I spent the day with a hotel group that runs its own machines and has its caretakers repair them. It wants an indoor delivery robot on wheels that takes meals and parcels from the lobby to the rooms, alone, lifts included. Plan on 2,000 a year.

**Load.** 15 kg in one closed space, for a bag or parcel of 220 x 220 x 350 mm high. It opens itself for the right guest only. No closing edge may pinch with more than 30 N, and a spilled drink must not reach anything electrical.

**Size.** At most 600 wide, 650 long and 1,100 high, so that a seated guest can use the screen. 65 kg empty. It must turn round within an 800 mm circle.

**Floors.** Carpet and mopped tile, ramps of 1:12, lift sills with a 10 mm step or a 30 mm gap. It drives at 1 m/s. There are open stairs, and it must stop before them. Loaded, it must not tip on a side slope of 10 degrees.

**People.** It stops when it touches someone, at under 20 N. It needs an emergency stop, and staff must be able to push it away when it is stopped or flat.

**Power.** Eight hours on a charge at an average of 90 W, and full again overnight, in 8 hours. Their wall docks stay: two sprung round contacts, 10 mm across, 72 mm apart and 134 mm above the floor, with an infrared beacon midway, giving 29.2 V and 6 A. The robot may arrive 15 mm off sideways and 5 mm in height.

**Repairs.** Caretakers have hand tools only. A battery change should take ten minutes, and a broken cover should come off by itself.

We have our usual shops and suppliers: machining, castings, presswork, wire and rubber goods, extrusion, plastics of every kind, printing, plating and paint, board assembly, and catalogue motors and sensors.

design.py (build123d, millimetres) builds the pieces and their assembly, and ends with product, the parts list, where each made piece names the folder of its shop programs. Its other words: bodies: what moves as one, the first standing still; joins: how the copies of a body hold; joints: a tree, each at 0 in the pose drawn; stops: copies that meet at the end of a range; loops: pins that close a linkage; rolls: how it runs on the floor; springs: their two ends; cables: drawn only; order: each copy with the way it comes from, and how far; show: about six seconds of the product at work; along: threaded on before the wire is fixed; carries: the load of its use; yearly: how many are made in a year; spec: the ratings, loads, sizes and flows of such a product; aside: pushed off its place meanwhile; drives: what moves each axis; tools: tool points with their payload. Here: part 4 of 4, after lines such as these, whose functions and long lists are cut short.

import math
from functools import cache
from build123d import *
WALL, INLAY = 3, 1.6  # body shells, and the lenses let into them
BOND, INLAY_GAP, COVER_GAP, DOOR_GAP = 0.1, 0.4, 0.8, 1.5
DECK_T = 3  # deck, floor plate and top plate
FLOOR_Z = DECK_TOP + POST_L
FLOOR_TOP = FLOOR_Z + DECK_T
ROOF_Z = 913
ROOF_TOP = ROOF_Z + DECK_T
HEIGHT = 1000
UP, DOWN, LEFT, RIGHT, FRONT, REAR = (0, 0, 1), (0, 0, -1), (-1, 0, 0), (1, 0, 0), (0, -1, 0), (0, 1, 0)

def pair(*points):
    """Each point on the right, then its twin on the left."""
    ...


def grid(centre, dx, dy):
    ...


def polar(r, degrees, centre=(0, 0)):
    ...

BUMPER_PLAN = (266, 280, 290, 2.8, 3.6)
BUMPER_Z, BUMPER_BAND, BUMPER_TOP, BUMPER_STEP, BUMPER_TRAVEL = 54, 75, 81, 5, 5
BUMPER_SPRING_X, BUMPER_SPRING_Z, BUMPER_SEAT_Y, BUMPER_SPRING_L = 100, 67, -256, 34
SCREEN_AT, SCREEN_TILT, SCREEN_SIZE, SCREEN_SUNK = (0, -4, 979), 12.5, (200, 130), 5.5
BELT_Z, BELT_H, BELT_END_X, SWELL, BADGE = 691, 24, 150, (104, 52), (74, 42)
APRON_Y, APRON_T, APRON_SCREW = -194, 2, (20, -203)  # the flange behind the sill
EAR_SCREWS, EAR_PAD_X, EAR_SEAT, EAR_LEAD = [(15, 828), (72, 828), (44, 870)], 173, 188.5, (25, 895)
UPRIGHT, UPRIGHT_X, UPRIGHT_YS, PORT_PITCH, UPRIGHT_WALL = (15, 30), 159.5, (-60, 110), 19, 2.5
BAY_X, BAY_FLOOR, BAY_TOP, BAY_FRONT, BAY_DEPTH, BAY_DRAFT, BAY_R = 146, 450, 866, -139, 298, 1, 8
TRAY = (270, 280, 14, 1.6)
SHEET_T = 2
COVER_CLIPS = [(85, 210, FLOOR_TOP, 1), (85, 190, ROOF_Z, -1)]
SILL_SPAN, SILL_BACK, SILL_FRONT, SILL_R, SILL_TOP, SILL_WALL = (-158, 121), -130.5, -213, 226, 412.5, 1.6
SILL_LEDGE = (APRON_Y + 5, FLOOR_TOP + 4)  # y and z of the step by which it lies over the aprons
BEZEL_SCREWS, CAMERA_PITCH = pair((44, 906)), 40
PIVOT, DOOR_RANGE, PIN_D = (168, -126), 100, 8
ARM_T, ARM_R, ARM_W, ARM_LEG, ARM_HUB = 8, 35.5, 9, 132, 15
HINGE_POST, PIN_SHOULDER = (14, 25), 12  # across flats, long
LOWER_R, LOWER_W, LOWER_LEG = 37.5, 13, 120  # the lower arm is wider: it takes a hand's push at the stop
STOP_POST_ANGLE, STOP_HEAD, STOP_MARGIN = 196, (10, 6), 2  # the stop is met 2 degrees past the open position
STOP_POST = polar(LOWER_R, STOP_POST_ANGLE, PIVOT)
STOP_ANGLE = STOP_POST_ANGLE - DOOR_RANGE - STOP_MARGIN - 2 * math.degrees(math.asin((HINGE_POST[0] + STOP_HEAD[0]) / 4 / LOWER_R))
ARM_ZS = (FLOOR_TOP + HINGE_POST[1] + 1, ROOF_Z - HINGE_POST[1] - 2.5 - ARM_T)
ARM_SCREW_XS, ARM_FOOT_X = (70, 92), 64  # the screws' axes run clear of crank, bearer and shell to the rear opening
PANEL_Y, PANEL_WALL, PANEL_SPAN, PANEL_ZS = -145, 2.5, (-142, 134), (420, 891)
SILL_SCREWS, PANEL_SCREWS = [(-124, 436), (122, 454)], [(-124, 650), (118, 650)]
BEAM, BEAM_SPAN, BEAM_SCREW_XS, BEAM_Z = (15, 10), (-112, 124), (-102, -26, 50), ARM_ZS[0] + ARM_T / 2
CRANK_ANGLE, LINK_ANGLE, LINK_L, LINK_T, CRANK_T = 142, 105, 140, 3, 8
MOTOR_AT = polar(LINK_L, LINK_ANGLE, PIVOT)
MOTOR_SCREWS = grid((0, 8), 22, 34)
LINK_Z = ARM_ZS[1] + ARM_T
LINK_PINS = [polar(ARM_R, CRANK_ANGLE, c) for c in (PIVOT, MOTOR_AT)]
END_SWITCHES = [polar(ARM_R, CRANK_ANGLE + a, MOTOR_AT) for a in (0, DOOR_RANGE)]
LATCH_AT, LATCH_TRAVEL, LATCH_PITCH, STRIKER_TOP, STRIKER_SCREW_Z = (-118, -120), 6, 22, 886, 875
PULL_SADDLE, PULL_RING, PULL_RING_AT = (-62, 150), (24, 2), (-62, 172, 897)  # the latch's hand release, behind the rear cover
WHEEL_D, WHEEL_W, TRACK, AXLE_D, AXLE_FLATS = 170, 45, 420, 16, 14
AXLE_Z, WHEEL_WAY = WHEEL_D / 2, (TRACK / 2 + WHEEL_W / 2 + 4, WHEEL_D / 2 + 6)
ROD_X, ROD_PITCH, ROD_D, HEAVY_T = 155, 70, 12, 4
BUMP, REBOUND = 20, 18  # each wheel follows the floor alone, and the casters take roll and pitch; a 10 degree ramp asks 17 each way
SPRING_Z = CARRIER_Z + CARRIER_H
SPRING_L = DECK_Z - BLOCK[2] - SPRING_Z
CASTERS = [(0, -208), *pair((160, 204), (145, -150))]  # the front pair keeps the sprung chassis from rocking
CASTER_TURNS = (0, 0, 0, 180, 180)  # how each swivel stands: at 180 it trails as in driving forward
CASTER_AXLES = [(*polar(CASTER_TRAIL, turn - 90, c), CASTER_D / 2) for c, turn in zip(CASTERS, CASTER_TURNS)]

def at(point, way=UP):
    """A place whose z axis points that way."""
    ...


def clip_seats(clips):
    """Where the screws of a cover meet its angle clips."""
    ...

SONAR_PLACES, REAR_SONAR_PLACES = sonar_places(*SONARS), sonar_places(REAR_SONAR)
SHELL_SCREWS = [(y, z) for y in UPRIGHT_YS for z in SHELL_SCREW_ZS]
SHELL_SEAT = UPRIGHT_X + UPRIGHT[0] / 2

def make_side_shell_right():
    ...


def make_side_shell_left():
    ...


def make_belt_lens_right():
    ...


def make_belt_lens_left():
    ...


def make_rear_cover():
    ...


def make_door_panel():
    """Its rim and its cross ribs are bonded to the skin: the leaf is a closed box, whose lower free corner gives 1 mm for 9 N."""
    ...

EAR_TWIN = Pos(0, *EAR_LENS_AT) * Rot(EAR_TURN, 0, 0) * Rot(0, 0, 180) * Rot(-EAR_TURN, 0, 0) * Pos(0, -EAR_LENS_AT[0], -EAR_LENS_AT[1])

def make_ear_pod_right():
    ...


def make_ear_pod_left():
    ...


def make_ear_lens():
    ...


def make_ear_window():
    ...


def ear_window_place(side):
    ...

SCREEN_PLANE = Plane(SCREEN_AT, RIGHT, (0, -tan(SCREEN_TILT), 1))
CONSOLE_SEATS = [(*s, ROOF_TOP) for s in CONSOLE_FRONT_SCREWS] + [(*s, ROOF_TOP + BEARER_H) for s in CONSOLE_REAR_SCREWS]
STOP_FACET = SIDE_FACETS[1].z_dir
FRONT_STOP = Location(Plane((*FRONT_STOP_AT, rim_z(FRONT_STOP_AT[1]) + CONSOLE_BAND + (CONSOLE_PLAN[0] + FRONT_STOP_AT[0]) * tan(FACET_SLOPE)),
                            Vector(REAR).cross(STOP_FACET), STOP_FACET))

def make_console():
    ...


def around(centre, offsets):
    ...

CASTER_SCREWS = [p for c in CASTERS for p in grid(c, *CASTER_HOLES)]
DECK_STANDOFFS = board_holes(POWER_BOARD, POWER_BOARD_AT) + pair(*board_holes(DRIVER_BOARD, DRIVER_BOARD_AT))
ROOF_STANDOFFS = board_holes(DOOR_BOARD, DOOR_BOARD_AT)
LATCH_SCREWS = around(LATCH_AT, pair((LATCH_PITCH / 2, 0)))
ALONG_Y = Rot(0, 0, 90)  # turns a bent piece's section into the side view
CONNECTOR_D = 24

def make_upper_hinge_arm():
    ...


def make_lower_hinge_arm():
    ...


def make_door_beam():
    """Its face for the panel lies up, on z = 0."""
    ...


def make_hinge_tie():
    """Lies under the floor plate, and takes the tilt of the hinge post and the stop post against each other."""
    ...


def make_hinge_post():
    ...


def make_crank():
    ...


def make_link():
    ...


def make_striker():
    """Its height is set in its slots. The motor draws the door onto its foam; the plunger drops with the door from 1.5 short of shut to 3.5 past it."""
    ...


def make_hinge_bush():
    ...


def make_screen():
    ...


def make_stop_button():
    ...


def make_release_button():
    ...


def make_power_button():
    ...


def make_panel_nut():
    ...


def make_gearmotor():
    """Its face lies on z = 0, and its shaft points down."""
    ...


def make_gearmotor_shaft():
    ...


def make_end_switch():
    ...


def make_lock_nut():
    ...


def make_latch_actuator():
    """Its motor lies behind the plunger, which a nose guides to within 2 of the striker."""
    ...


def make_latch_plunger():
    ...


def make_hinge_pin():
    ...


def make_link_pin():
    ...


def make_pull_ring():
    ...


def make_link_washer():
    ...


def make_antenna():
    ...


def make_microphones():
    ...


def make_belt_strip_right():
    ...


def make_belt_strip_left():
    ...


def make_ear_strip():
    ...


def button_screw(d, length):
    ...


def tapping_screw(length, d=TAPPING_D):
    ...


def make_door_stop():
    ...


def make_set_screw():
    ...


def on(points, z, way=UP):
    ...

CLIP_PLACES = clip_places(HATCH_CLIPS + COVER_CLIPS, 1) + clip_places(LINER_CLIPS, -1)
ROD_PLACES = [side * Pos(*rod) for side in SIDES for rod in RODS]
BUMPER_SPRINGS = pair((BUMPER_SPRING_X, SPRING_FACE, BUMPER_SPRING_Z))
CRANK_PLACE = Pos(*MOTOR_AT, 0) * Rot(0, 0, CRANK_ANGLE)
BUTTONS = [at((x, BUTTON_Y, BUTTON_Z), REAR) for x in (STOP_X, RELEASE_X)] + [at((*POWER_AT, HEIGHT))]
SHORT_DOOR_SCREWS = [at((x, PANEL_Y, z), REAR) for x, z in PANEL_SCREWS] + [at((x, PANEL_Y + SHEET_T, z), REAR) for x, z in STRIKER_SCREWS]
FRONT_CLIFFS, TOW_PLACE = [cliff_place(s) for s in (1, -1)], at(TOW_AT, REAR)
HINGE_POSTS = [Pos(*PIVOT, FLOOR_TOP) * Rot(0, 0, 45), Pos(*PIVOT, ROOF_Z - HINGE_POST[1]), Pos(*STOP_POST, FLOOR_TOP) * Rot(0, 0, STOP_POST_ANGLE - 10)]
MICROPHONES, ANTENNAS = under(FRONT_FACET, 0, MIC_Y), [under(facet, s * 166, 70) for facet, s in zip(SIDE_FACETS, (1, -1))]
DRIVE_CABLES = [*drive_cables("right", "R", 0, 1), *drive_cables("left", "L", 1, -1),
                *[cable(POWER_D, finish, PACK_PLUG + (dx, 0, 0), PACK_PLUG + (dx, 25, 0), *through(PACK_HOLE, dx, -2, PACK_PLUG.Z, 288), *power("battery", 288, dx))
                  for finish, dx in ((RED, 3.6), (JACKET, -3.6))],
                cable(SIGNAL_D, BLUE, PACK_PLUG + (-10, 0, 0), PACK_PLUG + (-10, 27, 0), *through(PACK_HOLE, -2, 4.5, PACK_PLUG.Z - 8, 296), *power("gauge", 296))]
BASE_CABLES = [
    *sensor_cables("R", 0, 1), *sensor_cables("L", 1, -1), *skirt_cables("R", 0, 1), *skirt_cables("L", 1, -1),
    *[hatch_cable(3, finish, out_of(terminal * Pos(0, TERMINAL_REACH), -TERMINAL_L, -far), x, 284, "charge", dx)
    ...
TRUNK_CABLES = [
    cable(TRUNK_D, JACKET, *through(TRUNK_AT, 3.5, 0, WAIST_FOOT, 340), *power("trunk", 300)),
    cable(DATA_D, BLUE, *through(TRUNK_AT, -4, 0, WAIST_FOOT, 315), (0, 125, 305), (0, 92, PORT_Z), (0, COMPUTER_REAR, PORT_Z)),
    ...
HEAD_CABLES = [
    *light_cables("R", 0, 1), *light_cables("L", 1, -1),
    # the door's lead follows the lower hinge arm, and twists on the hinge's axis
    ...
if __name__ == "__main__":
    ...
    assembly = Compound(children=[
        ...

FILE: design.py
        make_door_panel(),  # Door panel-1
        Pos(LATCH_AT[0], PANEL_Y, STRIKER_TOP) * ALONG_Y * make_striker(),  # Striker-1
        *[place * tapping_screw(13) for place in SHORT_DOOR_SCREWS],  # Door screw
        *[at((x, PANEL_Y, z), REAR) * tapping_screw(25) for x, z in SILL_SCREWS],  # Sill screw
        Location(Plane((0, PANEL_Y - PANEL_WALL, BEAM_Z), RIGHT, REAR)) * make_door_beam(),  # Door beam-1
        *[at((x, PANEL_Y, BEAM_Z), REAR) * button_screw(4, 10) for x in BEAM_SCREW_XS],  # Beam screw
        Pos(*PIVOT, ARM_ZS[0]) * make_lower_hinge_arm(),  # Lower hinge arm-1
        Pos(*PIVOT, ARM_ZS[1]) * make_upper_hinge_arm(),  # Upper hinge arm-1
        at((*polar(LOWER_R, STOP_ANGLE, PIVOT), ARM_ZS[0]), DOWN) * make_door_stop(),  # Door stop-1
        *[at((x, PANEL_Y + LOWER_W, BEAM_Z), REAR) * button_screw(4, 25) for x in ARM_SCREW_XS],  # Lower arm screw
        *[at((x, PANEL_Y + ARM_W, ARM_ZS[1] + ARM_T / 2), REAR) * tapping_screw(22) for x in ARM_SCREW_XS],  # Upper arm screw
        *[place * make_hinge_bush() for place in (at((*PIVOT, ARM_ZS[0])), at((*PIVOT, LINK_Z), DOWN))],  # Hinge bush
        *[place * make_hinge_post() for place in HINGE_POSTS],  # Hinge post
        Pos(*PIVOT, ROOF_TOP) * button_screw(6, 16),  # Hinge screw-1
        Pos(*PIVOT, FLOOR_Z - ARM_T) * Rot(0, 0, STOP_POST_ANGLE) * make_hinge_tie(),  # Hinge tie-1
        *[place * button_screw(6, 20) for place in on([PIVOT, STOP_POST], FLOOR_Z - ARM_T, DOWN)],  # Tie screw
        *[place * make_hinge_pin() for place in (at((*PIVOT, FLOOR_TOP + HINGE_POST[1])), at((*PIVOT, ROOF_Z - HINGE_POST[1]), DOWN))],  # Hinge pin
        Pos(*MOTOR_AT, ROOF_TOP) * make_gearmotor(),  # Door gearmotor-1
        CRANK_PLACE * Pos(0, 0, ROOF_TOP) * make_gearmotor_shaft(),  # Gearmotor shaft-1
        *[place * button_screw(3, 8) for place in on(around(MOTOR_AT, MOTOR_SCREWS), ROOF_Z, DOWN)],  # Motor screw
        CRANK_PLACE * Pos(0, 0, LINK_Z - CRANK_T) * make_crank(),  # Crank-1
        CRANK_PLACE * at((-9, 0, LINK_Z - CRANK_T / 2), LEFT) * make_set_screw(),  # Set screw-1
        Pos(*LINK_PINS[0], LINK_Z + 1) * Rot(0, 0, LINK_ANGLE) * make_link(),  # Link-1
        *[place * make_link_washer() for place in on(LINK_PINS, LINK_Z)],  # Link washer
        *[place * make_link_pin() for place in on(LINK_PINS, LINK_Z)],  # Link pin
        *[place * make_end_switch() for place in on(END_SWITCHES, ROOF_TOP)],  # End switch
        *[place * make_lock_nut() for place in on(END_SWITCHES, ROOF_TOP)],  # Lock nut
        Pos(*LATCH_AT, ROOF_Z) * make_latch_actuator(),  # Latch actuator-1
        Pos(*LATCH_AT, ROOF_Z) * make_latch_plunger(),  # Latch plunger-1
        *[place * button_screw(3, 8) for place in on(LATCH_SCREWS, ROOF_TOP)],  # Latch screw
        at(PULL_RING_AT, RIGHT) * make_pull_ring(),  # Pull ring-1
        # body covers
        make_side_shell_right(),  # Side shell right-1
        make_side_shell_left(),  # Side shell left-1
        *[at((s * (SHELL_SEAT - UPRIGHT_WALL), y, z), (-s, 0, 0)) * tapping_screw(13) for s in (1, -1) for y, z in SHELL_SCREWS],  # Shell screw
        *[place * button_screw(3, 10) for place in on(pair(APRON_SCREW), SILL_LEDGE[1] + SILL_WALL)],  # Apron screw
        make_belt_lens_right(),  # Belt lens right-1
        make_belt_lens_left(),  # Belt lens left-1
        make_belt_strip_right(),  # Belt strip right-1
        make_belt_strip_left(),  # Belt strip left-1
        make_ear_pod_right(),  # Ear pod right-1
        make_ear_pod_left(),  # Ear pod left-1
        *[ear_window_place(s) * make_ear_window() for s in (1, -1)],  # Ear window
        *[place * make_ear_lens() for place in (Pos(), EAR_TWIN)],  # Ear lens
        *[place * make_ear_strip() for place in (Pos(), EAR_TWIN)],  # Ear strip
        *[at((s * EAR_SEAT, y, z), (s, 0, 0)) * tapping_screw(13) for s in (1, -1) for y, z in EAR_SCREWS],  # Ear screw
        make_rear_cover(),  # Rear cover-1
        *[at((x, y + WALL, z), REAR) * button_screw(4, 8) for x, y, z in clip_seats(COVER_CLIPS)],  # Cover screw
        BUTTONS[0] * make_stop_button(),  # Stop button-1
        BUTTONS[1] * make_release_button(),  # Release button-1
        BUTTONS[2] * make_power_button(),  # Power button-1
        *[place * Pos(0, 0, -WALL - 3) * make_panel_nut() for place in BUTTONS],  # Panel nut
        TOW_PLACE * make_panel_nut(),  # Panel nut-4
        FRONT_STOP * make_stop_button(),  # Stop button-2
        FRONT_STOP * Pos(0, 0, -WALL - 3) * make_panel_nut(),  # Panel nut-5
        make_console(),  # Console-1
        *[at((x, y, z - t), DOWN) * tapping_screw(25) for (x, y, z), t in zip(CONSOLE_SEATS, (DECK_T, DECK_T, SHEET_T, SHEET_T))],  # Console screw
        Location(SCREEN_PLANE.offset(BOND - SCREEN_SUNK)) * make_screen(),  # Touch screen-1
        MICROPHONES * make_microphones(),  # Microphone array-1
        *[place * make_antenna() for place in ANTENNAS],  # Antenna
    ])


# ---------------------------------------------------------------- the product
def made(name, material, finish, **more):
    return {name: {"folder": name.lower().replace(" ", "_").replace("-", "_"), "material": material, "finish": finish, **more}}


def bought(name, what, finish, grams, **more):
    return {name: {"bought": what, "finish": finish, "grams": grams, **more}}


def thread(male, d, pitch, start, end):
    return {"male": male, "d": d, "pitch": pitch, "from": list(start), "to": list(end)}


def some(piece, *numbers):
    return [f"{piece}-{n}" for n in numbers]


def run(piece, first, last):
    return some(piece, *range(first, last + 1))


def put(copies, way=None, travel=30):
    copies = [copies] if isinstance(copies, str) else copies
    return {"put": copies, **({"from": list(way), "travel": travel} if way else {})}


def through_door(copies, move):
    """Fitted inside the bay, before the door's leaf is on."""
    return {"put": copies, "path": [list(move), [0, -400, 0]]}


def group(name, *steps):
    return {"group": name, "steps": list(steps)}


def hinge(name, parent, child, point, axis, **more):
    return {"name": name, "type": "hinge", "on": parent, "moves": child, "at": list(point), "axis": list(axis), **more}


def slide(name, parent, child, point, axis, travel, **more):
    return {"name": name, "type": "slide", "on": parent, "moves": child, "at": list(point), "axis": list(axis), "range": list(travel), **more}


WHITE, DARK, BLACK, LIT = "#efedf2 plastic", "#3b3b38 plastic", "#121214 plastic", "#38dcf0 plastic"  # the lenses are opal, and cyan only when lit
POWDER, ALUMINIUM, STEEL, SILICONE = "dark grey paint", "aluminium", "mild steel S235", "silicone rubber"
HUB_MOTOR = "6.5 inch brushless hub motor 24 V 200 W, direct drive, 6 N m rated, 15 N m peak, two 6003-2RS bearings, lip seal, Hall sensors and 4096 count encoder"
CASTER = "low-profile twin wheel swivel caster 75 mm, polyurethane, ball race, 400 N"
GEARMOTOR = "DC motor 24 V 4 W with worm gearbox 500:1, slip clutch 2 N m, Hall encoder, suppression capacitors"
BOLT = "motor-driven lock bolt 24 V 2.5 W, gearmotor 250:1 and lead screw, 90 N, 6 mm stroke, sprung plunger, with limit switches and pull wire for release by hand"
HANDS = (("right", 1, 1), ("left", 2, -1))  # name, number of the copies, side
CASTER_NAMES = ("front", "rear right", "rear left", "front right", "front left")
# Screws that clamp metal to metal have a locking patch; those that bear on ABS or PC go in dry, since thread lock cracks these.
SCREWS = {"ISO7380 M6x20": ["Tie screw"], "ISO7380 M6x16": ["Post screw", "Rod screw", "Hinge screw"], "ISO4762 M6x8": ["Door stop"],
          "ISO7380 M5x16": ["Clamp screw", "Block screw", "Guide screw", "Upright screw", "Keeper screw"], "ISO7380 M5x10": ["Cradle screw"], "ISO7380 M5x8": ["Caster screw"],
          "ISO7380 M4x16": ["Liner foot screw"], "ISO7380 M3x10": ["Apron screw"],
          "ISO7380 M4x25": ["Lower arm screw"], "ISO7380 M4x10": ["Pillar screw", "Beam screw"], "ISO7380 M4x8": ["Pad screw", "Hatch screw", "Liner screw", "Cover screw"],
          "ISO7380 M4x6": ["Bracket screw"], "ISO7380 M4x5": ["Terminal screw"], "ISO7380 M3x20": ["Fan screw"], "ISO7380 M3x8": ["Camera screw", "Motor screw", "Latch screw"],
          "ISO7380 M3x6": ["Sensor screw", "Board screw", "Speaker screw", "Lidar screw", "Deck screw", "Clip screw", "Trim screw", "Bearer screw"],
          "TAPPING 3.5x13": ["Bezel screw", "Shell screw", "Door screw", "Ear screw"], "TAPPING 3.5x22": ["Upper arm screw"],
          "TAPPING 3.5x25": ["Console screw", "Sill screw"], "TAPPING 2.9x9.5": ["Hood screw"],
          "ISO4026 M4x6": ["Set screw"], "ISO4035 M8x1": ["Lock nut"], "CLINCH M4": ["Clinch nut"], "STANDOFF M3x10": ["Standoff"], "STUD M4x25": ["Spring stud"], "NYLON M5": ["Link washer"]}
PANEL_FIXINGS = run("Sill screw", 1, 2) + run("Door screw", 1, 4)
LEAF = ["Door skin-1", "Door lens-1", "Badge-1", "Door strip-1", "Door panel-1", "Door beam-1", "Striker-1", *run("Beam screw", 1, 3), *PANEL_FIXINGS]
ARMS = ["Lower hinge arm-1", "Upper hinge arm-1"]
ARM_SCREWS = run("Lower arm screw", 1, 2) + run("Upper arm screw", 1, 2)
GROMMETS = {"Base plate-1": run("Grommet", 1, 3), "Deck-1": run("Grommet", 4, 7), "Top plate-1": run("Grommet", 8, 13)}
LOAD_AT = (0, BAY_FRONT + BAY_DEPTH / 2, BAY_FLOOR + TRAY[3])
BUTTON_THREAD = [thread(True, 22, 1, (0, 0, 0), (0, 0, -16))]


def hub_motor(n):
    return [*some("Hub motor stator", n), *some("Hub bearing inner", 2 * n - 1, 2 * n)], [*some("Hub motor rotor", n), *some("Tyre", n), *some("Hub bearing outer", 2 * n - 1, 2 * n)]


def clips(numbers, way):
    """Each angle clip gets its nut, and is screwed to its plate from that side."""
    built = [step for n in numbers for step in (group(f"clip {n}", put(f"Angle clip-{n}"), put(f"Clinch nut-{n}", -Plane(CLIP_PLACES[n - 1]).x_dir, 10)), put(f"@clip {n}", way))]
    return [*built, put([f"Clip screw-{k}" for n in numbers for k in (2 * n - 1, 2 * n)], way)]


def suspension(hand, n, s):
    two, four = (2 * n - 1, 2 * n), range(4 * n - 3, 4 * n + 1)
    return group(f"{hand} suspension", put(f"Carrier-{n}"), put(some("Lower bush", *two), DOWN), put(some("Upper bush", *two), UP),
                 put(sum(hub_motor(n), []), (s, 0, 0), 60), put(f"Axle clamp-{n}", (-s, 0, 0), 50), put(some("Clamp screw", *four), DOWN),
                 put(some("Guide rod", *two), UP, 110), put(some("Rebound ring", *two), DOWN), put(f"Cradle-{n}", DOWN, 60), put(some("Rod screw", *two), DOWN),
                 put(some("Suspension spring", *two), UP, 110), put(some("Bump stop", *two), UP, 90))


def side_cover(hand, n, s):
    out, inward = (s, 0, 0), (-s, 0, 0)
    return [group(f"{hand} ear", put(f"Ear pod {hand}-1"), put(f"Ear lens-{n}", out), put(f"Ear window-{n}", FRONT, 60), put(f"Ear strip-{n}", inward, 40)),
            group(f"{hand} side", put(f"Side shell {hand}-1"), put(f"Belt strip {hand}-1", out, 50), put(f"Belt lens {hand}-1", out, 50), put(f"@{hand} ear", out),
                  put(run("Ear screw", 3 * n - 2, 3 * n), out, 40)),
            put(f"@{hand} side", out, 240), put(f"Apron screw-{n}", UP), through_door(run("Shell screw", 4 * n - 3, 4 * n), (-60 * s, 0, 0))]


product = {
    "name": "Hotel delivery robot",
    "yearly": 2000,
    "pieces": {
        **made("Skirt", "ABS V0", WHITE), **made("Battery hatch", "ABS V0", WHITE), **made("Bumper", "PP", BLACK), **made("Sensor panel", "PC", BLACK),
        **made("Light bar right", "PC", LIT), **made("Light bar left", "PC", LIT), **made("Waist trim", "ABS V0", WHITE),
        **made("Side shell right", "ABS", WHITE), **made("Side shell left", "ABS", WHITE), **made("Rear cover", "ABS", WHITE),
        **made("Belt lens right", "PC", LIT), **made("Belt lens left", "PC", LIT), **made("Ear pod right", "ABS", WHITE), **made("Ear pod left", "ABS", WHITE),
        **made("Ear lens", "PC", LIT), **made("Ear window", "acrylic", BLACK), **made("Console", "PC-ABS", DARK),
        **made("Camera bezel", "ABS", WHITE), **made("Camera window", "acrylic", BLACK), **made("Door skin", "ABS", WHITE), **made("Door lens", "PC", LIT),
        **made("Badge", "PC", BLACK), **made("Door panel", "ABS", "light grey plastic"), **made("Liner", "ABS", "light grey plastic"),
        **made("Spill tray", "PP", "grey plastic"), **made("Door seal", "foam", "black rubber"), **made("Strap pad", "foam", "black rubber"),
        **made("Base plate", STEEL, POWDER), **made("Deck", STEEL, POWDER), **made("Floor plate", STEEL, POWDER), **made("Top plate", "aluminium 5052-H32", ALUMINIUM),
        **made("Carrier", STEEL, "zinc steel"), **made("Cradle", STEEL, "zinc steel"), **made("Link", STEEL, "zinc steel"), **made("Crank", STEEL, "zinc steel"),
        **made("Battery tray", "steel DC01", "zinc steel"), **made("Battery strap", "steel DC01", "zinc steel"), **made("Sensor mount", "steel DC01", "zinc steel"),
        **made("Spring bracket", "steel DC01", "zinc steel"), **made("Angle clip", "steel DC01", "zinc steel"), **made("Bearer", "steel DC01", "zinc steel"),
        **made("Striker", "steel DC01", "zinc steel"), **made("Switch bracket", "steel DC01", "zinc steel"), **made("Charging pad", "copper", "nickel"),
        **made("Post", "aluminium 6061-T6", ALUMINIUM), **made("Pillar", "aluminium 6061-T6", ALUMINIUM), **made("Upright", "aluminium 6063-T6", ALUMINIUM),
        **made("Axle clamp", "aluminium 6061-T6", ALUMINIUM), **made("Spring block", "aluminium 6061-T6", ALUMINIUM), **made("Door beam", "aluminium 6061-T6", ALUMINIUM),
        **made("Upper hinge arm", STEEL, "zinc steel"), **made("Lower hinge arm", STEEL, "zinc steel"), **made("Hinge tie", STEEL, "zinc steel"),
        **made("Guide rod", "steel C45", "chrome"), **made("Hinge post", "free-cutting steel 11SMnPb30", "zinc steel"), **made("Bumper guide", "brass C360", "brass"),
        **made("Suspension spring", "spring steel", "blackened steel"), **made("Bumper spring", "stainless steel 304", "stainless steel"),
        **made("Bump stop", "rubber NR", "black rubber"), **made("Rebound ring", "rubber NR", "black rubber"), **made("Strap keeper", "brass C360", "brass"),
        **made("Sill tray", "PP", "grey plastic"), **made("Cliff hood right", "PC", BLACK), **made("Cliff hood left", "PC", BLACK),
        **made("Power board", "FR4", "green plastic"), **made("Wheel driver", "FR4", "green plastic"), **made("Door board", "FR4", "green plastic"),
        **bought("Hub motor stator", HUB_MOTOR, "steel", 1550), **bought("Hub motor rotor", HUB_MOTOR, "black paint", 1250),
        **bought("Tyre", HUB_MOTOR, "dark grey rubber", 320, material="rubber"),
        **bought("Hub bearing inner", HUB_MOTOR, "steel", 17), **bought("Hub bearing outer", HUB_MOTOR, "steel", 22),
        **bought("Caster plate", CASTER, "zinc steel", 170), **bought("Caster fork", CASTER, "dark grey paint", 190), **bought("Caster wheel", CASTER, "#23252e plastic", 120),
        **bought("Lower bush", "flanged polymer plain bearing 12 x 14 x 9", "grey plastic", 1, material="acetal (POM)"),
        **bought("Upper bush", "flanged polymer plain bearing 12 x 14 x 9", "grey plastic", 1, material="acetal (POM)"),
        **bought("Hinge bush", "flanged acetal plain bearing 8 x 10 x 7.5", "white plastic", 1, material="acetal (POM)"),
        **bought("Hinge pin", "shoulder screw ISO 7379 8 x 12, M6, with locking patch", "blackened steel", 12, threads=[thread(True, 6, 1, (0, 0, 0), (0, 0, -11))]),
        **bought("Link pin", "low-head shoulder screw 5 x 5, M4, with locking patch", "stainless steel", 3, threads=[thread(True, 4, 0.7, (0, 0, 0), (0, 0, -6))]),
        **bought("Strap screw", "knurled thumb screw M5 x 10, with hexagon socket", "stainless steel", 15, threads=[thread(True, 5, 0.8, (0, 0, 0), (0, 0, -10))]),
        **bought("Ring terminal", "angled crimp ring terminal M4, 1.5 mm2, tinned", "nickel", 1, material="copper"), **bought("Pull ring", "pull ring 24 mm", "red plastic", 1),
        **bought("Door gearmotor", GEARMOTOR, "zinc steel", 170, threads=[thread(False, 3, 0.5, (*s, 0), (*s, 7)) for s in MOTOR_SCREWS]),
        **bought("Gearmotor shaft", GEARMOTOR, "steel", 35),
        **bought("Latch actuator", BOLT, "zinc steel", 60, threads=[thread(False, 3, 0.5, (*s, 0), (*s, -7)) for s in pair((LATCH_PITCH / 2, 0))]),
        **bought("Latch plunger", BOLT, "steel", 9),
        **bought("End switch", "inductive end switch M8 x 1, 24 V, 4 mm range", "nickel", 12, threads=[thread(True, 8, 1, (0, 0, 10), (0, 0, -21))]),
        **bought("Battery", "LiFePO4 battery 25.6 V 30 Ah, 768 Wh, with protection circuit, thermistor and coulomb counter on CAN", "#2458a8 plastic", 7000),
        **bought("Computer", "navigation computer 12 V 25 W, finned case, with Ethernet, USB, CAN and audio amplifier", "black paint", 650),
        **bought("Touch screen", "8 inch Android touch screen 12 V 10 W, with 4G and Wi-Fi modem", "#1a1c20 plastic", 420),
        **bought("Lidar", "2D lidar scanner 5 V 2 W, 270 degrees", BLACK, 130, threads=[thread(False, 3, 0.5, (*s, 0), (*s, 6)) for s in grid((0, 0), 36, 16)]),
        **bought("Depth camera", "depth camera 5 V 2 W, USB", BLACK, 35, threads=[thread(False, 3, 0.5, (s * CAMERA_PITCH / 2, 0, 4), (s * CAMERA_PITCH / 2, -7, 4)) for s in (1, -1)]),
        # of these three only the sleeve is rubber
        **bought("Bay camera", "push-in camera 5 V 0.5 W, USB, in a rubber sleeve", BLACK, 6, material=SILICONE),
        **bought("Dock receiver", "push-in infrared dock receiver 5 V, in a rubber sleeve", BLACK, 3, material=SILICONE),
        **bought("Ultrasonic sensor", "push-in ultrasonic sensor 5 V, 40 kHz, in a rubber sleeve", DARK, 8, material=SILICONE),
        **bought("Cliff sensor", "infrared time-of-flight cliff sensor 5 V, 1.2 m range", BLACK, 5), **bought("Bumper sensor", "slotted photo interrupter 5 V", BLACK, 3),
        **bought("Fan", "fan 60 x 15, 12 V 1.5 W", BLACK, 45), **bought("Speaker", "boxed loudspeaker 4 ohm 5 W", BLACK, 130),
        **bought("Microphone array", "four-microphone array 5 V, USB, self-adhesive", "green plastic", 6), **bought("Antenna", "self-adhesive 4G and Wi-Fi antenna", BLACK, 2),
        **bought("Stop button", "emergency stop button 22 mm, latching, two NC contacts, 24 V 3 A", "red plastic", 55, threads=BUTTON_THREAD),
        **bought("Release button", "push button 22 mm, 24 V 3 A", "stainless steel", 35, threads=BUTTON_THREAD),
        **bought("Power button", "flush push button 22 mm, 24 V 3 A", "#55554f paint", 35, threads=BUTTON_THREAD),
        **bought("Tow switch", "key-operated cam switch 22 mm, four poles, 48 V 20 A", BLACK, 110, threads=[thread(True, 22, 1, (0, 0, -SHEET_T), (0, 0, 5))]),
        **bought("Panel nut", "panel nut M22 x 1", "nickel", 5, threads=[thread(False, 22, 1, (0, 0, 0), (0, 0, 3))]),
        # socket and plug are drawn as one
        **bought("Waist connector", "keyed panel connector M24, 24 poles, 5 A, with its panel seal and plug", "nickel", 60, threads=[thread(True, CONNECTOR_D, 1, (0, 0, 0), (0, 0, -20))]),

        **bought("Connector nut", "panel nut M24 x 1", "nickel", 8, threads=[thread(False, CONNECTOR_D, 1, (0, 0, 0), (0, 0, 4))]),
        **bought("Grommet", "cable grommet for a 20 mm hole", "black rubber", 1, material="rubber EPDM"),
        **bought("Cable saddle", "self-adhesive wire saddle with tie", "white plastic", 1.5, material="PA66"),
        **bought("Blanking plug", "blanking plug for a 12 mm hole", "light grey plastic", 0.5, material=SILICONE),
        **bought("Floor plug", "flush plug for a 12 mm hole", "light grey plastic", 0.5, material=SILICONE),
        **bought("Bay light", "self-adhesive LED strip 12 V 1.5 W", "white plastic", 6),
        **{name: {"bought": f"LED strip 12 V {watts} W in a pliant backlight channel, taped on the rims of its lit side", "finish": "white plastic", "grams": 8 * watts} for name, watts in (
            ("Bar strip right", 1), ("Bar strip left", 1), ("Ear strip", 0.5))},
        **{name: {"bought": "self-adhesive COB LED strip 12 V 2 W, 12 mm wide", "finish": "white plastic", "grams": 8} for name in ("Belt strip right", "Belt strip left", "Door strip")},
        **{name: {"bought": size} for size, names in SCREWS.items() for name in names},
    },
    "bodies": {
        "chassis": ["Base plate-1"],
        **{f"{hand} carrier": [f"Carrier-{n}", f"Axle clamp-{n}", *run("Clamp screw", 4 * n - 3, 4 * n), *run("Lower bush", 2 * n - 1, 2 * n), *run("Upper bush", 2 * n - 1, 2 * n),
                               *hub_motor(n)[0]] for hand, n, _ in HANDS},
        **{f"{hand} wheel": hub_motor(n)[1] for hand, n, _ in HANDS},
        **{f"{name} fork": [f"Caster fork-{n}"] for n, name in enumerate(CASTER_NAMES, 1)},
        **{f"{name} caster": [f"Caster wheel-{n}"] for n, name in enumerate(CASTER_NAMES, 1)},
        "bumper": ["Bumper-1"],
        "door": [*LEAF, *ARMS, "Door stop-1", *ARM_SCREWS, *run("Hinge bush", 1, 2), "Link washer-1", "Link pin-1"],
        "crank": ["Gearmotor shaft-1", "Crank-1", "Set screw-1", "Link washer-2", "Link pin-2"],
        "link": ["Link-1"],
        "plunger": ["Latch plunger-1"],
    },
    "joins": [
        *[[f"{bush}-{k}", f"Carrier-{(k + 1) // 2}", "press"] for bush in ("Lower bush", "Upper bush") for k in range(1, 5)],
        *[[f"{buffer}-{k}", f"Guide rod-{k}", "press"] for buffer in ("Bump stop", "Rebound ring") for k in range(1, 5)],
        *[[f"Hinge bush-{n}", arm, "press"] for n, arm in enumerate(ARMS, 1)],
        # studs, nuts and standoffs are self-clinching: the sheet flows into their groove
        *[[f"Clinch nut-{n}", f"Angle clip-{n}", "press"] for n in range(1, len(CLIP_PLACES) + 1)],
        *[[f"Spring stud-{n}", f"Spring bracket-{n}", "press"] for n in (1, 2)],
        *[[f"Standoff-{k}", "Deck-1" if k <= len(DECK_STANDOFFS) else "Top plate-1", "press"] for k in range(1, len(DECK_STANDOFFS + ROOF_STANDOFFS) + 1)],
        # a grommet also has a lip behind its plate
        *[[copy, plate, "press"] for plate, copies in GROMMETS.items() for copy in copies],
        *[[copy, "Skirt-1", "press"] for copy in run("Ultrasonic sensor", 1, 4)],
        *[[copy, "Liner-1", "press"] for copy in ["Bay camera-1", *run("Blanking plug", 1, 13), *run("Floor plug", 1, 4)]],
        *[[copy, "Battery hatch-1", "press"] for copy in ["Dock receiver-1", *run("Ultrasonic sensor", 5, 6)]], ["Spill tray-1", "Liner-1", "rests"],
        # lenses, panels, hoods, badge and windows are bonded; light strips, foam, saddles, screen, microphones and antennas hold by adhesive tape
        ["Strap pad-1", "Battery strap-1", "glue"], ["Camera window-1", "Camera bezel-1", "glue"], *[[f"Cliff hood {hand}-1", "Sensor panel-1", "glue"] for hand, _, _ in HANDS],
        *[[copy, "Skirt-1", "glue"] for copy in ("Sensor panel-1", "Light bar right-1", "Light bar left-1", "Bar strip right-1", "Bar strip left-1", *run("Cable saddle", 5, 8))],
        *[[f"{piece} {hand}-1", f"Side shell {hand}-1", "glue"] for piece in ("Belt lens", "Belt strip") for hand, _, _ in HANDS],
        *[[copy, f"Ear pod {hand}-1", "glue"] for hand, n, _ in HANDS for copy in (f"Ear lens-{n}", f"Ear strip-{n}", f"Ear window-{n}")],
        *[[copy, "Door skin-1", "glue"] for copy in ("Door lens-1", "Badge-1", "Door strip-1", "Door panel-1")],
        *[[copy, "Liner-1", "glue"] for copy in ("Door seal-1", "Door seal-2", "Bay light-1", *run("Cable saddle", 3, 4))],
        *[[copy, "Deck-1", "glue"] for copy in run("Cable saddle", 1, 2)], ["Cable saddle-9", "Top plate-1", "glue"],
        *[[copy, "Console-1", "glue"] for copy in ("Touch screen-1", "Microphone array-1", "Antenna-1", "Antenna-2")],
    ],
    "joints": [
        *[slide(f"{hand} suspension", "chassis", f"{hand} carrier", (s * ROD_X, 0, AXLE_Z), UP, (-REBOUND, BUMP)) for hand, _, s in HANDS],
        *[hinge(f"{hand} wheel", f"{hand} carrier", f"{hand} wheel", (s * TRACK / 2, 0, AXLE_Z), RIGHT) for hand, _, s in HANDS],
        *[hinge(f"{name} swivel", "chassis", f"{name} fork", (x, y, 75), UP) for name, (x, y) in zip(CASTER_NAMES, CASTERS)],
        *[hinge(f"{name} caster", f"{name} fork", f"{name} caster", axle, RIGHT) for name, axle in zip(CASTER_NAMES, CASTER_AXLES)],
        slide("bumper", "chassis", "bumper", (0, 0, BUMPER_TOP), REAR, (0, BUMPER_TRAVEL)),
        slide("latch", "chassis", "plunger", (*LATCH_AT, ROOF_Z - 10), UP, (0, LATCH_TRAVEL)),
        hinge("door crank", "chassis", "crank", (*MOTOR_AT, LINK_Z), UP, range=[0, DOOR_RANGE], after={"latch": LATCH_TRAVEL}),
        hinge("door link", "crank", "link", (*LINK_PINS[1], LINK_Z + 2), UP),
        # the door follows the crank through 100 degrees; pushed further by hand, it slips the clutch and meets the stop post at 102
        hinge("door", "chassis", "door", (*PIVOT, BELT_Z), UP),
    ],
    "loops": [{"between": ["link", "door"], "at": [*LINK_PINS[0], LINK_Z + 2], "axis": list(UP)}],
    "stops": [
        *[{"joint": f"{hand} suspension", "at": end, "between": [f"{a}-{2 * n}", f"{b}-{2 * n}"]}
          for hand, n, _ in HANDS for end, a, b in ((BUMP, "Upper bush", "Bump stop"), (-REBOUND, "Lower bush", "Rebound ring"))],
        *[{"joint": "bumper", "at": end, "between": ["Bumper-1", "Bumper guide-1"]} for end in (0, BUMPER_TRAVEL)],
        *[{"joint": "latch", "at": end, "between": ["Latch plunger-1", "Latch actuator-1"]} for end in (0, LATCH_TRAVEL)],
    ],
    "springs": [
        *[{"copy": f"Suspension spring-{k + 1}", "from": [f"{HANDS[k // 2][0]} carrier", [rod.position.X, rod.position.Y, SPRING_Z]],
           "to": ["chassis", [rod.position.X, rod.position.Y, SPRING_Z + SPRING_L]]} for k, rod in enumerate(ROD_PLACES)],
        *[{"copy": f"Bumper spring-{k}", "from": ["chassis", [x, y, z]], "to": ["bumper", [x, BUMPER_SEAT_Y, z]]} for k, (x, y, z) in enumerate(BUMPER_SPRINGS, 1)],
    ],
    "drives": [
        *[{"joint": f"{hand} wheel", "by": [f"Hub motor stator-{n}", f"Hub motor rotor-{n}"], "rated": 6, "peak": 15, "speed": 810} for hand, n, _ in HANDS],
        {"joint": "door crank", "by": ["Door gearmotor-1", "Gearmotor shaft-1"], "rated": 2, "peak": 2, "speed": 35},
        # the plunger drags with 0.45 of its side load: the whole payload's weight at the door's free edge asks 73 N
        {"joint": "latch", "by": ["Latch actuator-1", "Latch plunger-1"], "rated": 90, "peak": 110, "speed": 2.4},
    ],
    "tools": [{"on": "Spill tray-1", "at": list(LOAD_AT), "payload_kg": 15}],
    "carries": [{"on": ["Spill tray-1"], "newtons": 150, "at": list(LOAD_AT)}],
    "rolls": {"along": list(FRONT), "wheels": [*[[f"{hand} wheel", f"Tyre-{n}"] for hand, n, _ in HANDS],
                                               *[[f"{name} caster", f"Caster wheel-{n}"] for n, name in enumerate(CASTER_NAMES, 1)]]},
    # Rails. Pack: 25.6 V from the battery, 30 A fuse on the power board; the battery reports its charge, current and temperature by a CAN lead.
    # Drives: 25.6 V through the 30 A stop relay, which closes after 15 ohm have charged the drivers. Each draws 12 A at most, and gives its motor 20 A at peak.
    # System: 25.6 V behind the main switch, a MOSFET that the power button or the dock turns on and the controller holds; switched off, nothing draws current.
    # Upper body: from the system rail, 3 A fuse, up the trunk. Charge: 29.2 V, 6 A from the pads, through a 10 A fuse and an ideal diode that keeps them dead.
    # 12 V, 3.5 A on the power board (computer, fan, light bars) and on the door board (screen, light strips). 5 V, 0.5 A: sensors and encoders.
    # Hub motors: one wheel driver each, by a phase cable with a 30 A plug, which passes the tow switch, and an encoder cable; supply, CAN and relay coils come from the power board.
    # Brake: two monostable relays on each driver part the motor from its bridge and short its windings whenever their coils are dead, so also with no supply or controller.
    # Release: the button feeds the coils straight from the pack (70 mA, own fuse) and carries their return, with main switch and controller on or off.
    # With the pack flat or out, the tow switch opens two phases of each motor by key; the robot can't drive until it is turned back.
    # Stop buttons, wired in series: one contact of each has the drivers brake at 2.5 m/s2 (200 mm from 1 m/s). The other cuts the door's bridge and the coils of all five relays,
    # which a capacitor holds for 0.6 s.
    # Power board inputs: rear cliff and two bumper sensors, a lead each; the skirt's two cliff and four ultrasonic sensors and two light bars, a loom a side; the hatch's two
    # ultrasonic sensors and the dock receiver, one loom. It switches the fan.
    # Computer: lidar, lower camera and loudspeakers, a lead each; CAN to the power board, Ethernet through the waist to the touch screen.
    # Door board: gearmotor with encoder (0.6 A), latch motor (0.1 A, a bridge of its own), end switches, the four buttons and six light strips, a lead each. A shunt reads the
    # motor's current: short of its foam, the door turns back at 0.6 N m, which is 21 N in the seam by the hinge.
    # Touch screen: head camera, bay camera and microphones by USB, and two antennas.
    # Each lead ends in a keyed plug, or in a ring terminal on the back of a pad; an ear's lead also parts at a plug in its pod. Plugs and ties are not drawn
    "cables": DRIVE_CABLES + BASE_CABLES + TRUNK_CABLES + HEAD_CABLES,
    "order": [
        put("Base plate-1"), put(GROMMETS["Base plate-1"], UP),
        put(["Cliff sensor-3", *run("Bumper sensor", 1, 2)], DOWN), put(run("Sensor screw", 1, 6), DOWN),
        put(run("Post", 1, 4), UP), put(run("Post screw", 1, 4), DOWN), *clips((1, 2), UP),
        put("Battery tray-1", UP, 170), put("Strap keeper-1", UP), put("Keeper screw-1", UP),
        group("deck", put("Deck-1"), put(run("Standoff", 1, 12), DOWN), put(GROMMETS["Deck-1"], UP),
              put(run("Post", 5, 8) + run("Pillar", 1, 6), UP), put(run("Post screw", 9, 12) + run("Pillar screw", 1, 6), DOWN),
              *clips((3, 4), DOWN), put(run("Cable saddle", 1, 2) + run("Spring block", 1, 2), DOWN), put(run("Block screw", 1, 4), UP)),
        put("@deck", UP, 50), put(run("Post screw", 5, 8), UP),
        # each wheel unit is pushed up against its springs, with 95 N
        *[step for hand, n, s in HANDS for step in (suspension(hand, n, s), put(f"@{hand} suspension", DOWN, 200), put(some("Cradle screw", *range(n, 9, 2)), DOWN))],
        put("Bumper-1", DOWN, 100), put(run("Bumper guide", 1, 4), DOWN), put(run("Guide screw", 1, 4), DOWN),
        *[step for n in (1, 2) for step in (group(f"bumper spring {n}", put(f"Spring bracket-{n}"), put(f"Spring stud-{n}", REAR), put(f"Bumper spring-{n}", FRONT)),
                                            put(f"@bumper spring {n}", DOWN, 50))], put(run("Bracket screw", 1, 4), DOWN),
        *[put([f"Caster {part}-{n + 1}" for part in ("plate", "fork", "wheel")], DOWN, 60) for n in range(len(CASTERS))], put(run("Caster screw", 1, len(CASTER_SCREWS)), DOWN, 50),
        # the battery stays unplugged until the hatch goes on
        group("strap", put("Battery strap-1"), put("Strap pad-1", DOWN, 140)), group("pack", put("Battery-1"), put("@strap", UP, 160)), put("@pack", REAR, 450), put("Strap screw-1", UP),
        group("scanner", put("Sensor mount-1"), put("Lidar-1", UP), put(run("Lidar screw", 1, 4), DOWN), put("Depth camera-1", FRONT), put(run("Camera screw", 1, 2), REAR, 120)),
        put("@scanner", UP, 110), put(["Computer-1", "Fan-1", *run("Speaker", 1, 2)], UP, 170), put(run("Deck screw", 1, 6) + run("Fan screw", 1, 4) + run("Speaker screw", 1, 4), UP),
        put(["Power board-1", *run("Wheel driver", 1, 2)], UP), put(run("Board screw", 1, 12), UP),
        put("Switch bracket-1", UP), put(run("Deck screw", 7, 8), UP), put("Tow switch-1", FRONT, 24), put("Panel nut-4", REAR),
        *[group(f"{hand} cliff", put(f"Cliff hood {hand}-1"), put(f"Cliff sensor-{n}", way), put(run("Hood screw", 2 * n - 1, 2 * n), way))
          for hand, n, _ in HANDS for way in [Plane(FRONT_CLIFFS[n - 1]).z_dir]],
        group("skirt", put("Skirt-1"), put("Sensor panel-1", FRONT, 80), put("Light bar right-1", FRONT), put("Light bar left-1", FRONT), put(["Bar strip right-1", "Bar strip left-1"], REAR),
              put("@right cliff", REAR), put("@left cliff", REAR),
              *[put(f"Ultrasonic sensor-{k}", Plane(place).z_dir) for k, place in enumerate(SONAR_PLACES, 1)], put(run("Cable saddle", 5, 8), DOWN, 270)),
        put("@skirt", UP, 340), put(run("Pillar screw", 7, 12), UP, 60),
        # the body is a module of its own
        group("body", put("Floor plate-1"), put(run("Upright", 1, 4) + [*some("Hinge post", 1, 3), "Waist connector-1"], UP), put("Hinge tie-1", DOWN),
              put(run("Upright screw", 1, 8) + run("Tie screw", 1, 2) + ["Connector nut-1"], DOWN),
              *clips((5, 6, 9, 10), UP), put(run("Bearer", 1, 2), UP), put(run("Bearer screw", 1, 4), UP),
              group("lower hinge", put(ARMS[0]), put(["Hinge bush-1", "Door stop-1"], DOWN)), put("@lower hinge", UP), put("Hinge pin-1", UP),
              put("Waist trim-1", DOWN), put(run("Trim screw", 1, 4), DOWN),
              group("crank", put("Crank-1"), put("Link washer-2", UP), put("Link-1", UP), put("Link pin-2", UP)),
              group("roof", put("Top plate-1"), put(GROMMETS["Top plate-1"], UP), put(run("Standoff", 13, 16) + ["Hinge post-2", "Cable saddle-9"], DOWN),
                    put("Hinge screw-1", UP), *clips((7, 8, 11, 12), DOWN), put(["Door gearmotor-1", "Gearmotor shaft-1"], UP, 50), put(run("Motor screw", 1, 4), DOWN),
                    put("@crank", DOWN), put("Set screw-1", (*polar(1, CRANK_ANGLE + 180), 0), 15), put(run("End switch", 1, 2), UP), put(run("Lock nut", 1, 2), UP),
                    put(["Latch actuator-1", "Latch plunger-1"], DOWN), put(run("Latch screw", 1, 2), UP), put("Pull ring-1", DOWN), put(["Bearer-3", "Door board-1"], UP),
                    put(run("Bearer screw", 5, 6) + run("Board screw", 13, 16), UP)),
              put("@roof", UP, 60), put(run("Upright screw", 9, 16), UP),
              group("bay", put("Liner-1"), put(["Bay camera-1", "Bay light-1"], DOWN), put("Blanking plug-13", FRONT, 320), put(run("Cable saddle", 3, 4), REAR),
                    put(run("Door seal", 1, 2) + ["Depth camera-2"], FRONT), put(run("Camera screw", 3, 4), REAR),
                    put("Camera bezel-1", FRONT), put("Camera window-1", FRONT), put(run("Bezel screw", 1, 2), REAR)),
              put("Sill tray-1", UP, 15), put("@bay", FRONT, 400), put(run("Liner screw", 1, 2) + run("Liner foot screw", 1, 2), FRONT),
              group("upper hinge", put(ARMS[1]), put("Hinge bush-2", UP)), put("@upper hinge", FRONT, 140),
              put("Hinge pin-2", DOWN), put("Link washer-1", (*polar(1, 15), 0), 14), put("Link pin-1", UP, 50),
              *[step for hand in HANDS for step in side_cover(*hand)],
              group("console", put("Console-1"), put(["Touch screen-1"], SCREEN_PLANE.z_dir), put("Power button-1", UP), put("Stop button-2", STOP_FACET, 40), put("Panel nut-5", -STOP_FACET, 40),
                    put(["Panel nut-3", "Microphone array-1", *run("Antenna", 1, 2)], DOWN)),
              put("@console", UP, 90), through_door(run("Console screw", 1, 4), (0, 0, -140)),
              *[through_door(run("Blanking plug", k, k + 3), move) for k, move in ((1, (-60, 0, 0)), (5, (60, 0, 0)), (9, (0, 0, -30)))]),
        put("@body", UP, 60), through_door(run("Post screw", 13, 16), (0, 0, 90)), through_door(run("Floor plug", 1, 4), (0, 0, 30)), put("Spill tray-1", FRONT, 400),
        group("inner door", put("Door panel-1"), put("Door beam-1", FRONT, 80), put(run("Beam screw", 1, 3), REAR)),
        group("door", put("Door skin-1"), put("Door strip-1", FRONT), put("Door lens-1", FRONT), put("Badge-1", FRONT), put("@inner door", REAR, 80), put("Striker-1", REAR),
              put(PANEL_FIXINGS, REAR, 60)),
        # the lower arm's pad locates the leaf. A long bit drives the screws straight through the rear opening; with the arms swung out, they also lie in the open
        {**put("@door", FRONT, 140), "aside": {"Latch plunger-1": [0, 0, LATCH_TRAVEL]}}, put(ARM_SCREWS, REAR, 420),
        group("back", put("Rear cover-1"), put(["Stop button-1", "Release button-1"], REAR, 40), put(run("Panel nut", 1, 2), FRONT, 40)),
        put("@back", REAR, 80), put(run("Cover screw", 1, 4), REAR, 50),
        group("hatch", put("Battery hatch-1"), put(run("Charging pad", 1, 2) + ["Dock receiver-1"], REAR), put(run("Pad screw", 1, 4) + run("Ring terminal", 1, 2), FRONT),
              put(run("Terminal screw", 1, 2), FRONT), *[put(f"Ultrasonic sensor-{k}", Plane(place).z_dir) for k, place in enumerate(REAR_SONAR_PLACES, 5)]),
        put("@hatch", REAR, 80), put(run("Hatch screw", 1, 4), REAR, 50),
    ],
    "show": [
        {"light": True, "seconds": 0.3},
        {"move": {"roll": 40, **{f"{name} swivel": 180 - turn for name, turn in zip(CASTER_NAMES, CASTER_TURNS)}}, "seconds": 0.7},
        {"move": {"roll": 600}, "seconds": 1.5},
        {"move": {"latch": LATCH_TRAVEL}, "seconds": 1},
        {"move": {"door crank": DOOR_RANGE}, "seconds": 2},
        {"move": {"door crank": 0}, "seconds": 1.6},
        {"move": {"latch": 0}, "seconds": 1},
    ],
    "spec": {"size": [2 * BUMPER_PLAN[0], BUMPER_PLAN[1] + BUMPER_PLAN[2], HEIGHT], "grams": 55000, "volts": 25.6, "watts": 90, "run_hours": 8},
}
